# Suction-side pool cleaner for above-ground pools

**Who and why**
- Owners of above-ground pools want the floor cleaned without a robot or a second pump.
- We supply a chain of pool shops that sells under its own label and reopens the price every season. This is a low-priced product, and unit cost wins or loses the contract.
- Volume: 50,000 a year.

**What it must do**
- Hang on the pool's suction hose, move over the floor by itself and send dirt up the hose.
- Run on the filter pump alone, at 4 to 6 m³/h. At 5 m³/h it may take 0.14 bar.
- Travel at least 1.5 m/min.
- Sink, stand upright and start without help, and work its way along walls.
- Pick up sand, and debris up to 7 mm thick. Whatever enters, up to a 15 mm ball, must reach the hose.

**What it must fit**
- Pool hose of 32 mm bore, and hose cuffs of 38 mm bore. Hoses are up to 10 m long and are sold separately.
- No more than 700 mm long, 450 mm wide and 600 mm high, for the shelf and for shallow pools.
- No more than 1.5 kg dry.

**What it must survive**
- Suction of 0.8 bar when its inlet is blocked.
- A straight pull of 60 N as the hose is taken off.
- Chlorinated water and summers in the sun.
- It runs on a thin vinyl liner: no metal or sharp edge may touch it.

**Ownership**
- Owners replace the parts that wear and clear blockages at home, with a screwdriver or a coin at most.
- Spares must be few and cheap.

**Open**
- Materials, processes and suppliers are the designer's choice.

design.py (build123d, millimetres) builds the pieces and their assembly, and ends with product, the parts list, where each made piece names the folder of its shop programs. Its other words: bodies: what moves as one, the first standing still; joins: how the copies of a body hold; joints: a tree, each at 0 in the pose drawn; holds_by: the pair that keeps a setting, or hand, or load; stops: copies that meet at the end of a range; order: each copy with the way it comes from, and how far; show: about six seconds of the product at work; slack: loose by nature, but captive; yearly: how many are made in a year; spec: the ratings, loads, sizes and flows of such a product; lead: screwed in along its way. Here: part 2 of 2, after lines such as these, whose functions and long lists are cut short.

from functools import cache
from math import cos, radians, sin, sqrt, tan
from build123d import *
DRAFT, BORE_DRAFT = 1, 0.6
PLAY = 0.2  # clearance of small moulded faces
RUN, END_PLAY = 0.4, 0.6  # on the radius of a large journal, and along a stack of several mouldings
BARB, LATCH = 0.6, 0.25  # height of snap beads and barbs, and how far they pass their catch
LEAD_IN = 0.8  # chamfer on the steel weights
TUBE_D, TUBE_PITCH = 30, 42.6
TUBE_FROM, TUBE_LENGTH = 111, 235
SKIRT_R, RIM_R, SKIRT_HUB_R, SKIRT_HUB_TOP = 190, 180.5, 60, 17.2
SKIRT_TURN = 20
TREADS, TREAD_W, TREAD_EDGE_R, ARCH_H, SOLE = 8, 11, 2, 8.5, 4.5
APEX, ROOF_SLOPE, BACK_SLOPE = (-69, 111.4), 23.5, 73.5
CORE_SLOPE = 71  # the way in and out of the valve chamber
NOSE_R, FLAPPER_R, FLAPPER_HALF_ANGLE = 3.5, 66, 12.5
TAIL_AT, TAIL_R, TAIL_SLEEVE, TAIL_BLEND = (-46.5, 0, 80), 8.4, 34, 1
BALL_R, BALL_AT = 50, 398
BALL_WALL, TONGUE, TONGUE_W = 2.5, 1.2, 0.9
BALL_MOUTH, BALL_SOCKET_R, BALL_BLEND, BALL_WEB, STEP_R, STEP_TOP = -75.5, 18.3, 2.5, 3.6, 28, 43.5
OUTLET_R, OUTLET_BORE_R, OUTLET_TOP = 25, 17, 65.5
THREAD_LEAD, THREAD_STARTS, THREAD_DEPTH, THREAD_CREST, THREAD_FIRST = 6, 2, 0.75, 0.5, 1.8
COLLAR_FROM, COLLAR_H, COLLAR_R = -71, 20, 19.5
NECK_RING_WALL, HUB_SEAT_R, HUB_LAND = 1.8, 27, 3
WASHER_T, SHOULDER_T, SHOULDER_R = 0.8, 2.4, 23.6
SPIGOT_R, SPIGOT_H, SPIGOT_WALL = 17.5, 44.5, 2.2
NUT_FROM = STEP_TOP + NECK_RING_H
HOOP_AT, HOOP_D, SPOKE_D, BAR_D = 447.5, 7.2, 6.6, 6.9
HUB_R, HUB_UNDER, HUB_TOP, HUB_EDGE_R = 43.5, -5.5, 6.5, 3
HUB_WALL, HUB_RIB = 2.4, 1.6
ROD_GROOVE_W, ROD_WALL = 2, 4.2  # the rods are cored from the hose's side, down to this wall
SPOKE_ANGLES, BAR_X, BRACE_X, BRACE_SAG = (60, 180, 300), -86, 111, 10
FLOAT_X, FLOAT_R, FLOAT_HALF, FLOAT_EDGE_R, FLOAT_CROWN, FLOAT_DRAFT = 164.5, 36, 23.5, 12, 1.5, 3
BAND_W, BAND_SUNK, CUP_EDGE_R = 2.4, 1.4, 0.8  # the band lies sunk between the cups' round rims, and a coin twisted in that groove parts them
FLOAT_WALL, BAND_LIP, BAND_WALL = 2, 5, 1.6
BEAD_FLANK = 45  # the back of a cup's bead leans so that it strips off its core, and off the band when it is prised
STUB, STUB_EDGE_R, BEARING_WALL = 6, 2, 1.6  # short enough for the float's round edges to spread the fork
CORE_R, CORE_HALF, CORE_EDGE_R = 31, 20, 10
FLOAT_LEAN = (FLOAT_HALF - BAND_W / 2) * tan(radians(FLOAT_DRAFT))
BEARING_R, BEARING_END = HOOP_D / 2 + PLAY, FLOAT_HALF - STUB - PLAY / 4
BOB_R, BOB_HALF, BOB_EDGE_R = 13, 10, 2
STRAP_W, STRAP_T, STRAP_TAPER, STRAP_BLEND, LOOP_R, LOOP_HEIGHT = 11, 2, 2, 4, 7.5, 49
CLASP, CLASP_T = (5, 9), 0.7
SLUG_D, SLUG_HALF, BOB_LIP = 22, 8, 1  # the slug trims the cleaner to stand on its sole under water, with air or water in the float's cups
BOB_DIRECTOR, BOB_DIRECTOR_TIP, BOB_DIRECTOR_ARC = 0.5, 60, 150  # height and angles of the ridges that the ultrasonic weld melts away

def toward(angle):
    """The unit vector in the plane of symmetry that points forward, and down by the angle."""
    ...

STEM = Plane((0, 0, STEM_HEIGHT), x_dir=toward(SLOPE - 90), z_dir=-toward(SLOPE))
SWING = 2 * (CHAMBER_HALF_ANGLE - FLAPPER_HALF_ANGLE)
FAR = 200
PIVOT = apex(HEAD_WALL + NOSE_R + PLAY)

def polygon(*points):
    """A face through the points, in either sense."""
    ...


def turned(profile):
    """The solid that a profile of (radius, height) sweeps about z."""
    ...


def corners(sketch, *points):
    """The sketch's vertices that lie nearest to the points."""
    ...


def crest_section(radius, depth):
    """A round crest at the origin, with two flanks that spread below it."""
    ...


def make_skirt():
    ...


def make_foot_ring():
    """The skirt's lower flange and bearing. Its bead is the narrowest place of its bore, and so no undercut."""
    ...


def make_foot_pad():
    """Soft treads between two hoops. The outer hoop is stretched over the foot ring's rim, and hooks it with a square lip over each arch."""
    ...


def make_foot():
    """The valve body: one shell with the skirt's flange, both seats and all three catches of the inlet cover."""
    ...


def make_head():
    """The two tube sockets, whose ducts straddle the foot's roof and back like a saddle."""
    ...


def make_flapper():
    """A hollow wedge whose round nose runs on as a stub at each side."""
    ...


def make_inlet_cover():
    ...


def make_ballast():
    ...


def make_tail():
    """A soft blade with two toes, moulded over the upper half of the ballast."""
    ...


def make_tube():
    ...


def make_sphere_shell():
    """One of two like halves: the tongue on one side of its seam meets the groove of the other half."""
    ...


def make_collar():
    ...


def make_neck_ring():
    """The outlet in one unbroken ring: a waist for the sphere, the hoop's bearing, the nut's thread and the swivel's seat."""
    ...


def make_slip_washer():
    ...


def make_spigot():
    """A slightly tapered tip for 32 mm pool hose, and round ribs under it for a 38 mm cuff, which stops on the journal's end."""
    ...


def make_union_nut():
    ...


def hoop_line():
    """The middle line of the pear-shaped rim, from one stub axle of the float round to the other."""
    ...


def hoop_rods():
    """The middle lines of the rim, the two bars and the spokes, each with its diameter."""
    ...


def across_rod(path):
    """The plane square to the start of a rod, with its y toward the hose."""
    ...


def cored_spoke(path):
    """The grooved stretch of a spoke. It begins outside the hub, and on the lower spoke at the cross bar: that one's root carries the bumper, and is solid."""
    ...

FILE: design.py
@cache
def make_hoop():
    """A stiff, buoyant bumper, whose fork springs open to take the float."""
    bore, sleeve_end = HUB_SEAT_R + RUN, BALL_AT + STEP_TOP + NECK_RING_WALL + PLAY - HOOP_AT
    with BuildPart() as hoop:
        with BuildSketch(Plane.XZ) as section:
            Polygon(
                (bore + 0.4, sleeve_end), (bore + HUB_WALL, sleeve_end), (bore + HUB_WALL + 0.2, HUB_TOP - HUB_WALL), (HUB_R - HUB_WALL - 0.3, HUB_TOP - HUB_WALL),
                (HUB_R - HUB_WALL, HUB_UNDER), (HUB_R - 0.3, HUB_UNDER), (HUB_R, 0), (HUB_R - 0.3, HUB_TOP), (bore + 0.12, HUB_TOP), (bore, sleeve_end + 0.4),
                align=None,
            )
            fillet(corners(section, (HUB_R, HUB_TOP)), HUB_EDGE_R)
            fillet(corners(section, (HUB_R, HUB_UNDER)), 1.5)
        revolve(axis=Axis.Z)
        with BuildSketch(Plane.XY.offset(HUB_TOP - HUB_WALL + 0.5)), PolarLocations((bore + HUB_R) / 2, 2 * len(SPOKE_ANGLES)):
            Rectangle(HUB_R - bore - 2, HUB_RIB)
        extrude(amount=-HUB_TOP, taper=DRAFT)
        for path, diameter in hoop_rods():
            with BuildSketch(across_rod(path)):
                Circle(diameter / 2)
            sweep(path=path)
        fillet([e for e in hoop.edges().filter_by(GeomType.CIRCLE) if abs(e.arc_center.X - FLOAT_X) < PLAY and abs(e.arc_center.Y) < FLOAT_HALF - STUB + PLAY], STUB_EDGE_R)
        for path, diameter in hoop_rods():
            cored = cored_spoke(path) if diameter == SPOKE_D else path
            with BuildSketch(across_rod(cored)), Locations((0, ROD_WALL - diameter / 2)):
                add(crest_section(ROD_GROOVE_W / 2, ROD_WALL), rotation=180)
            sweep(path=cored, mode=Mode.SUBTRACT)
    return hoop.part


# Float


def float_cup_room():
    """The inside of a cup, with the bead that holds it on the band and the boss of its bearing."""
    rim, inner, catch = BAND_W / 2, FLOAT_R - FLOAT_WALL, BAND_W / 2 + BAND_LIP / 2
    corner = (inner - FLOAT_LEAN, FLOAT_HALF - FLOAT_CROWN - FLOAT_WALL)
    root, flank = catch - LATCH + PLAY / 2, (BARB - 0.05) / tan(radians(BEAD_FLANK))
    with BuildSketch() as section:
        add(polygon(
            (0, rim), (inner, rim), (inner - BARB, rim + 1), (inner - BARB, root - flank), (inner - 0.05, root), corner,
            (BEARING_R + BEARING_WALL + 0.1, FLOAT_HALF - FLOAT_WALL), (BEARING_R + BEARING_WALL, BEARING_END - BEARING_WALL), (0, BEARING_END - BEARING_WALL),
        ))
        fillet(corners(section, corner), FLOAT_EDGE_R - FLOAT_WALL)
    return turned(section.sketch)


def make_float_cup():
    rim, corner = BAND_W / 2, (FLOAT_R - FLOAT_LEAN, FLOAT_HALF - FLOAT_CROWN)
    with BuildPart() as cup:
        with BuildSketch(Plane.XZ) as section:
            add(polygon((0, rim), (FLOAT_R, rim), corner, (BEARING_R + 0.6, FLOAT_HALF), (BEARING_R + 0.06, FLOAT_HALF - 0.6), (BEARING_R, BEARING_END), (0, BEARING_END)))
            fillet(corners(section, corner), FLOAT_EDGE_R)
            fillet(corners(section, (FLOAT_R, rim)), CUP_EDGE_R)
        revolve(axis=Axis.Z)
        add(float_cup_room(), mode=Mode.SUBTRACT)
    return cup.part


def make_float_band():
    rim, catch = BAND_W / 2, BAND_W / 2 + BAND_LIP / 2
    seat = FLOAT_R - FLOAT_WALL - BARB - PLAY / 2
    with BuildPart() as band:
        with BuildSketch(Plane.XZ):
            Polygon(
                (seat - BAND_WALL, 0), (FLOAT_R - BAND_SUNK, 0), (FLOAT_R - BAND_SUNK - 0.1, rim - 0.1), (seat, rim), (seat, catch - 0.05), (seat + BARB - 0.05, catch), (seat + BARB - 0.05, catch + 0.4),
                (seat - 0.3, rim + BAND_LIP), (seat - BAND_WALL + 0.15, rim + BAND_LIP),
                align=None,
            )
            mirror(about=Plane.XZ)
        revolve(axis=Axis.Z)
    return band.part


def make_float_core():
    dimple, floor = BEARING_R + FLOAT_WALL, BEARING_END - BEARING_WALL - END_PLAY
    with BuildPart() as core:
        with BuildSketch(Plane.XZ) as section:
            Polygon((0, 0), (CORE_R, 0), (CORE_R - 0.7, CORE_HALF), (dimple + 1, CORE_HALF), (dimple, floor), (0, floor), align=None)
            fillet(corners(section, (CORE_R, CORE_HALF)), CORE_EDGE_R)
            mirror(about=Plane.XZ)
        revolve(axis=Axis.Z)
    return core.part


# Weight


def loop_outline(inset):
    """Half of the teardrop loop, seen along the spoke: y across the seam, z up from the bob's middle."""
    r = LOOP_R - inset
    with BuildSketch() as outline:
        with BuildLine():
            top = CenterArc((0, LOOP_HEIGHT), r, 90, -98)
            root = top @ 1 + (top % 1) * ((top @ 1).Y - BOB_R + 1) / -(top % 1).Y
            Polyline(top @ 1, root, (-FAR, root.Y), (-FAR, (top @ 0).Y), top @ 0)
        make_face()
    return outline.sketch


@cache
def make_weight_shell():
    """One of two like halves, which close round the slug and the spoke."""
    with BuildPart() as shell:
        with BuildSketch(Plane.YZ):
            add(loop_outline(0))
            add(loop_outline(STRAP_T), mode=Mode.SUBTRACT)
        extrude(amount=STRAP_W / 2, both=True)
        with BuildSketch(Plane.XZ):
            Trapezoid(STRAP_W, LOOP_HEIGHT, 90 - STRAP_TAPER, rotation=180, align=(Align.CENTER, Align.MAX))
            with Locations((0, LOOP_HEIGHT)):
                Rectangle(STRAP_W, LOOP_R, align=(Align.CENTER, Align.MIN))
        extrude(amount=FAR, both=True, mode=Mode.INTERSECT)
        with BuildSketch(Plane.XZ.offset(-LOOP_R + 1.5)), Locations((0, LOOP_HEIGHT - 1)):
            RectangleRounded(*CLASP, 2)
        extrude(amount=-1.5 - CLASP_T)
        split(bisect_by=Plane.XZ, keep=Keep.BOTTOM)
        with BuildSketch(Plane.XZ):
            Circle(BOB_R)
        extrude(amount=-BOB_HALF, taper=DRAFT)
        fillet(shell.edges(Select.NEW).sort_by(Axis.Y)[-1], STRAP_BLEND)
        fillet(shell.faces().sort_by(Axis.Y)[-1].edges(), BOB_EDGE_R)
        with BuildSketch(Plane.XZ):
            Circle(SLUG_D / 2 + PLAY)
        extrude(amount=-SLUG_HALF - PLAY, taper=BORE_DRAFT, mode=Mode.SUBTRACT)
        # A lip on one side of the seam lies in the rebate of the other half
        for side, grow, depth, mode in ((1, 0, TONGUE, Mode.ADD), (-1, PLAY / 2, -TONGUE, Mode.SUBTRACT)):
            with BuildSketch(Plane.XZ):
                Circle(SLUG_D / 2 + BOB_LIP + grow)
                Circle(SLUG_D / 2 + PLAY - 4 * grow, mode=Mode.SUBTRACT)
                with Locations((side * (BOB_R + 2 - grow), 0)):
                    Rectangle(2 * BOB_R, 2 * BOB_R, mode=Mode.INTERSECT)
            extrude(amount=depth, taper=2 * DRAFT, mode=mode)
        # Energy directors on the lip and on one side of the loop's crown
        base = BOB_DIRECTOR * tan(radians(BOB_DIRECTOR_TIP / 2))
        ridge = polygon((0, -base), (0, base), (-BOB_DIRECTOR, 0))
        with BuildSketch(Plane.XY.rotated((0, -BOB_DIRECTOR_ARC / 2, 0))), Locations(((SLUG_D + PLAY + BOB_LIP) / 2, -TONGUE)):
            add(ridge, rotation=90)
        revolve(axis=Axis.Y, revolution_arc=BOB_DIRECTOR_ARC)
        with BuildSketch(Plane.YZ.offset(PLAY)), Locations((0, LOOP_HEIGHT + LOOP_R - STRAP_T / 2)):
            add(ridge)
        extrude(amount=STRAP_W / 2 - 2 * PLAY)
    return shell.part


def make_slug():
    with BuildPart() as slug:
        Cylinder(SLUG_D / 2, 2 * SLUG_HALF)
        chamfer(slug.edges().filter_by(GeomType.CIRCLE), LEAD_IN)
    return slug.part


# Places

ON_STEM = STEM.location
BALL = ON_STEM * Pos(0, 0, BALL_AT)
TAIL = ON_STEM * Pos(TAIL_AT)
HOOP = ON_STEM * Pos(0, 0, HOOP_AT)
FLOAT = HOOP * Pos(FLOAT_X, 0, 0) * Rot(X=90)
FLAPPER = Pos(PIVOT) * Rot(Y=BACK_SLOPE - FLAPPER_HALF_ANGLE) * Rot(X=90)
# The weight hangs plumb on the lower spoke, slid down against the rim
RIM_LOW = (HOOP * Pos(hoop_line().bounding_box().min.X, 0, 0)).position
HANG = RIM_LOW + STEM.x_dir * (HOOP_D / 2 + STRAP_W + PLAY) / STEM.x_dir.X
WEIGHT = Pos(HANG - Vector(STRAP_W / 2, 0, LOOP_HEIGHT + LOOP_R - STRAP_T - SPOKE_D / 2 / STEM.x_dir.X - PLAY / 2))

if __name__ == "__main__":
    tube, shell, washer, cup, bob = make_tube(), make_sphere_shell(), make_slip_washer(), make_float_cup(), make_weight_shell()
    assembly = Compound(children=[
        Rot(Z=SKIRT_TURN) * make_skirt(),  # Skirt-1
        Location() * make_head(),  # Head-1
        Location() * make_foot(),  # Foot-1
        Location() * make_foot_ring(),  # Foot ring-1
        Location() * make_foot_pad(),  # Foot pad-1
        FLAPPER * make_flapper(),  # Flapper-1
        Location() * make_inlet_cover(),  # Inlet cover-1
        TAIL * make_ballast(),  # Ballast-1
        TAIL * make_tail(),  # Tail-1
        ON_STEM * Pos(TUBE_PITCH / 2, 0, TUBE_FROM) * tube,  # Upper tube-1
        ON_STEM * Pos(-TUBE_PITCH / 2, 0, TUBE_FROM) * tube,  # Lower tube-1
        BALL * shell,  # Sphere shell-1
        BALL * Rot(Z=180) * shell,  # Sphere shell-2
        BALL * Pos(0, 0, COLLAR_FROM) * make_collar(),  # Collar-1
        BALL * Pos(0, 0, STEP_TOP) * make_neck_ring(),  # Neck ring-1
        BALL * Pos(0, 0, OUTLET_TOP) * washer,  # Slip washer-1
        BALL * Pos(0, 0, OUTLET_TOP + WASHER_T) * make_spigot(),  # Spigot-1
        BALL * Pos(0, 0, OUTLET_TOP + WASHER_T + SHOULDER_T) * washer,  # Slip washer-2
        BALL * Pos(0, 0, NUT_FROM) * make_union_nut(),  # Union nut-1
        HOOP * make_hoop(),  # Hoop-1
        FLOAT * make_float_band(),  # Float band-1
        FLOAT * make_float_core(),  # Float core-1
        FLOAT * cup,  # Float cup-1
        FLOAT * Rot(X=180) * cup,  # Float cup-2
        WEIGHT * bob,  # Weight shell-1
        WEIGHT * Rot(Z=180) * bob,  # Weight shell-2
        WEIGHT * Rot(X=90) * make_slug(),  # Slug-1
    ])

WEIGHT_TRAVEL = BAR_X - hoop_line().bounding_box().min.X - ((HOOP_D + BAR_D) / 2 + STRAP_W + PLAY) / STEM.x_dir.X
UP_STEM, BEATS, WEIGHT_SWING = STEM.z_dir, 20, 45
LIME, WHITE, BLUE = "#aed010 plastic", "#f4f2f0 plastic", "#2f76bc plastic"
product = {
    "name": "Derby suction-side pool cleaner",
    "yearly": 50000,
    # TPU is a polyether grade of 90 Shore A
    "pieces": {
        "Skirt": {"folder": "skirt", "material": "TPU", "finish": "#bfd21c plastic"},
        "Head": {"folder": "head", "material": "ASA", "finish": WHITE},
        "Foot": {"folder": "foot", "material": "ASA", "finish": WHITE},
        "Foot ring": {"folder": "foot_ring", "material": "PP", "finish": WHITE},
        "Foot pad": {"folder": "foot_pad", "material": "TPU", "finish": WHITE},
        "Flapper": {"folder": "flapper", "material": "TPU", "finish": WHITE},
        "Inlet cover": {"folder": "inlet_cover", "material": "PP", "finish": WHITE},
        "Ballast": {"folder": "ballast", "material": "stainless steel 316", "finish": "stainless steel"},
        "Tail": {"folder": "tail", "material": "TPU", "finish": WHITE},
        "Upper tube": {"folder": "tube", "material": "PVC", "finish": WHITE},
        "Lower tube": {"folder": "tube", "material": "PVC", "finish": LIME},
        "Sphere shell": {"folder": "sphere_shell", "material": "ASA", "finish": LIME},
        "Collar": {"folder": "collar", "material": "PP", "finish": WHITE},
        "Neck ring": {"folder": "neck_ring", "material": "HDPE", "finish": "#2e9640 plastic"},
        "Slip washer": {"folder": "slip_washer", "material": "PET", "finish": WHITE},
        "Spigot": {"folder": "spigot", "material": "PP", "finish": LIME},
        "Union nut": {"folder": "union_nut", "material": "HDPE", "finish": LIME},
        "Hoop": {"folder": "hoop", "material": "PP", "finish": LIME},
        "Float band": {"folder": "float_band", "material": "PP", "finish": LIME},
        "Float core": {"folder": "float_core", "material": "foam", "finish": "white foam"},  # closed-cell: water seeps into the cups in time
        "Float cup": {"folder": "float_cup", "material": "PP", "finish": BLUE},
        "Weight shell": {"folder": "weight_shell", "material": "PP", "finish": BLUE},
        "Slug": {"folder": "slug", "material": "stainless steel 316", "finish": "stainless steel"},
    },
    # It stands only under water, held up by its float; on dry land the soft skirt folds and it lies back
    "bodies": {
        "skirt": ["Skirt-1"],
        "body": [
            "Head-1", "Foot-1", "Foot ring-1", "Foot pad-1", "Inlet cover-1", "Ballast-1", "Tail-1", "Upper tube-1", "Lower tube-1",
            "Sphere shell-1", "Sphere shell-2", "Collar-1", "Neck ring-1", "Slip washer-1", "Slip washer-2", "Union nut-1",
        ],
        "flapper": ["Flapper-1"],
        "spigot": ["Spigot-1"],
        "hoop": ["Hoop-1"],
        "float": ["Float band-1", "Float core-1", "Float cup-1", "Float cup-2"],
        "weight": ["Weight shell-1", "Weight shell-2", "Slug-1"],
    },
    "joins": [
        ["Foot-1", "Head-1", "glue"],  # solvent-welded over the whole saddle and the tenon
        ["Inlet cover-1", "Foot-1", "snap"],  # two barbs in front and a latch behind, each pressed free through its window
        ["Foot ring-1", "Foot-1", "snap"],  # stays on: a worn skirt is stretched off over it
        ["Foot pad-1", "Foot ring-1", "snap"],
        ["Ballast-1", "Head-1", "glue"],  # epoxy
        ["Tail-1", "Ballast-1", "overmould"],
        ["Sphere shell-2", "Sphere shell-1", "weld"],
        # Solvent cement; a blocked tube is rodded from the foot or from the neck, with the inlet cover or the nut taken off
        *[[tube, socket, "glue"] for tube in ("Upper tube-1", "Lower tube-1") for socket in ("Head-1", "Sphere shell-1", "Sphere shell-2")],
        ["Collar-1", "Sphere shell-1", "snap"],
        ["Collar-1", "Sphere shell-2", "snap"],
        # The nut is held by its moulded thread, and only its notches snap, against unscrewing
        ["Union nut-1", "Neck ring-1", "snap"],
        # These two snaps hold along the axle only, and the float turns on it
        ["Float cup-1", "Hoop-1", "snap"],
        ["Float cup-2", "Hoop-1", "snap"],
        ["Float cup-1", "Float band-1", "snap"],
        ["Float cup-2", "Float band-1", "snap"],
        ["Weight shell-2", "Weight shell-1", "weld"],
    ],
    # The pool's pump is the only drive: there is no motor, cable or board
    "joints": [
        {"name": "steer", "type": "hinge", "on": "skirt", "moves": "body", "at": [0, 0, SKIRT_HUB_TOP - 2], "axis": [0, 0, 1]},
        # The flapper's stubs turn between the notch and the inlet cover's cradles, and the flow rocks it
        {"name": "flapper", "type": "hinge", "on": "body", "moves": "flapper", "at": PIVOT, "axis": [0, -1, 0], "range": [0, SWING], "holds_by": "load"},
        {"name": "swivel", "type": "hinge", "on": "body", "moves": "spigot", "at": (BALL * Pos(0, 0, OUTLET_TOP + 2 * SHOULDER_T)).position, "axis": UP_STEM},
        # The float's lift keeps the hoop upright: its hub runs on polyethylene at the bore and at both faces
        {"name": "hoop", "type": "hinge", "on": "body", "moves": "hoop", "at": HOOP.position, "axis": UP_STEM, "holds_by": "load"},
        {"name": "float", "type": "hinge", "on": "hoop", "moves": "float", "at": FLOAT.position, "axis": [0, 1, 0]},
        # The loop hangs free between rim and cross bar: it swings until it meets a rod, and also rocks along its spoke
        {"name": "weight", "type": "turn-slide", "on": "hoop", "moves": "weight", "at": HANG, "axis": STEM.x_dir, "range": {"slide": [0, WEIGHT_TRAVEL]}, "slack": True, "holds_by": "load"},
    ],
    "stops": [
        {"joint": "flapper", "at": 0, "between": ["Flapper-1", "Foot-1"]},
        {"joint": "flapper", "at": SWING, "between": ["Flapper-1", "Foot-1"]},
    ],
    "order": [
        {"put": ["Foot-1"]},
        {"put": ["Head-1"], "from": UP_STEM, "travel": 80},
        {"group": "tail", "steps": [{"put": ["Ballast-1"]}, {"put": ["Tail-1"], "from": UP_STEM, "travel": 40}]},  # joined in the tail's mould
        {"put": ["@tail"], "from": UP_STEM, "travel": 90},
        {"put": ["Skirt-1"], "from": [0, 0, -1], "travel": 30},
        {"put": ["Foot ring-1"], "from": [0, 0, -1], "travel": 30},
        {"put": ["Flapper-1"], "from": toward(CORE_SLOPE), "travel": 130},
        {"put": ["Inlet cover-1"], "from": toward(CORE_SLOPE), "travel": 130},
        {"put": ["Foot pad-1"], "from": [0, 0, -1], "travel": 30},
        {"group": "stem", "steps": [
            {"put": ["Sphere shell-1"]},
            {"put": ["Neck ring-1"], "from": [0, -1, 0], "travel": 40},
            {"put": ["Sphere shell-2"], "from": [0, -1, 0], "travel": 40},
            {"put": ["Collar-1"], "from": -UP_STEM, "travel": 40},
            {"put": ["Upper tube-1", "Lower tube-1"], "from": -UP_STEM, "travel": 40},
        ]},
        {"put": ["@stem"], "from": UP_STEM, "travel": 40},
        {"put": ["Hoop-1"], "from": UP_STEM, "travel": 40},
        {"put": ["Slip washer-1"], "from": UP_STEM, "travel": 20},
        {"put": ["Spigot-1"], "from": UP_STEM, "travel": 20},
        {"put": ["Slip washer-2"], "from": UP_STEM, "travel": 60},
        {"put": ["Union nut-1"], "path": [UP_STEM * 2 * THREAD_LEAD, UP_STEM * 60], "lead": THREAD_LEAD, "at": BALL.position},
        {"group": "float", "steps": [
            {"put": ["Float band-1"]},
            {"put": ["Float cup-1"], "from": [0, -1, 0], "travel": 20},
            {"put": ["Float core-1"], "from": [0, 1, 0], "travel": 40},
            {"put": ["Float cup-2"], "from": [0, 1, 0], "travel": 30},
        ]},
        {"put": ["@float"], "from": STEM.x_dir, "travel": 60},  # its round edges spread the fork, until the stubs spring into its bearings
        {"put": ["Weight shell-1"], "path": [STEM.x_dir * WEIGHT_TRAVEL / 2, [0, 20, 0], -UP_STEM * 40]},
        {"put": ["Slug-1"], "from": [0, -1, 0], "travel": 30},
        {"put": ["Weight shell-2"], "path": [[0, -10, 0], -UP_STEM * 70]},
    ],
    "show": [
        {
            "move": {
                "flapper": SWING * (1 - beat % 2), "steer": 40 * sway, "swivel": -80 * sway, "hoop": -100 * sway, "float": 45 * (beat + 1),
                "weight.turn": -WEIGHT_SWING * sway, "weight.slide": 0.6 * WEIGHT_TRAVEL * sway**2,
            },
            "seconds": 0.3, "steady": True,
        }
        for beat in range(BEATS)
        for sway in [sin(radians(360 * (beat + 1) / BEATS))]
    ],
    "spec": {
        "grams": 1200,
        "loads": [{"on": "Spigot-1", "newtons": 60, "way": UP_STEM}],  # the hose, as it is pulled off
        # Suction, not pressure: 0.14 bar at 5 cubic metres an hour, and 0.8 with the inlet blocked
        "flows": [
            {"of": "water", "bar": 0.8, "in": [0, 0, SOLE], "out": (BALL * Pos(0, 0, OUTLET_TOP + SPIGOT_H - 3)).position, "open": {"flapper": seat}, "bore": 15}
            for seat in (0, SWING)
        ],
    },
}
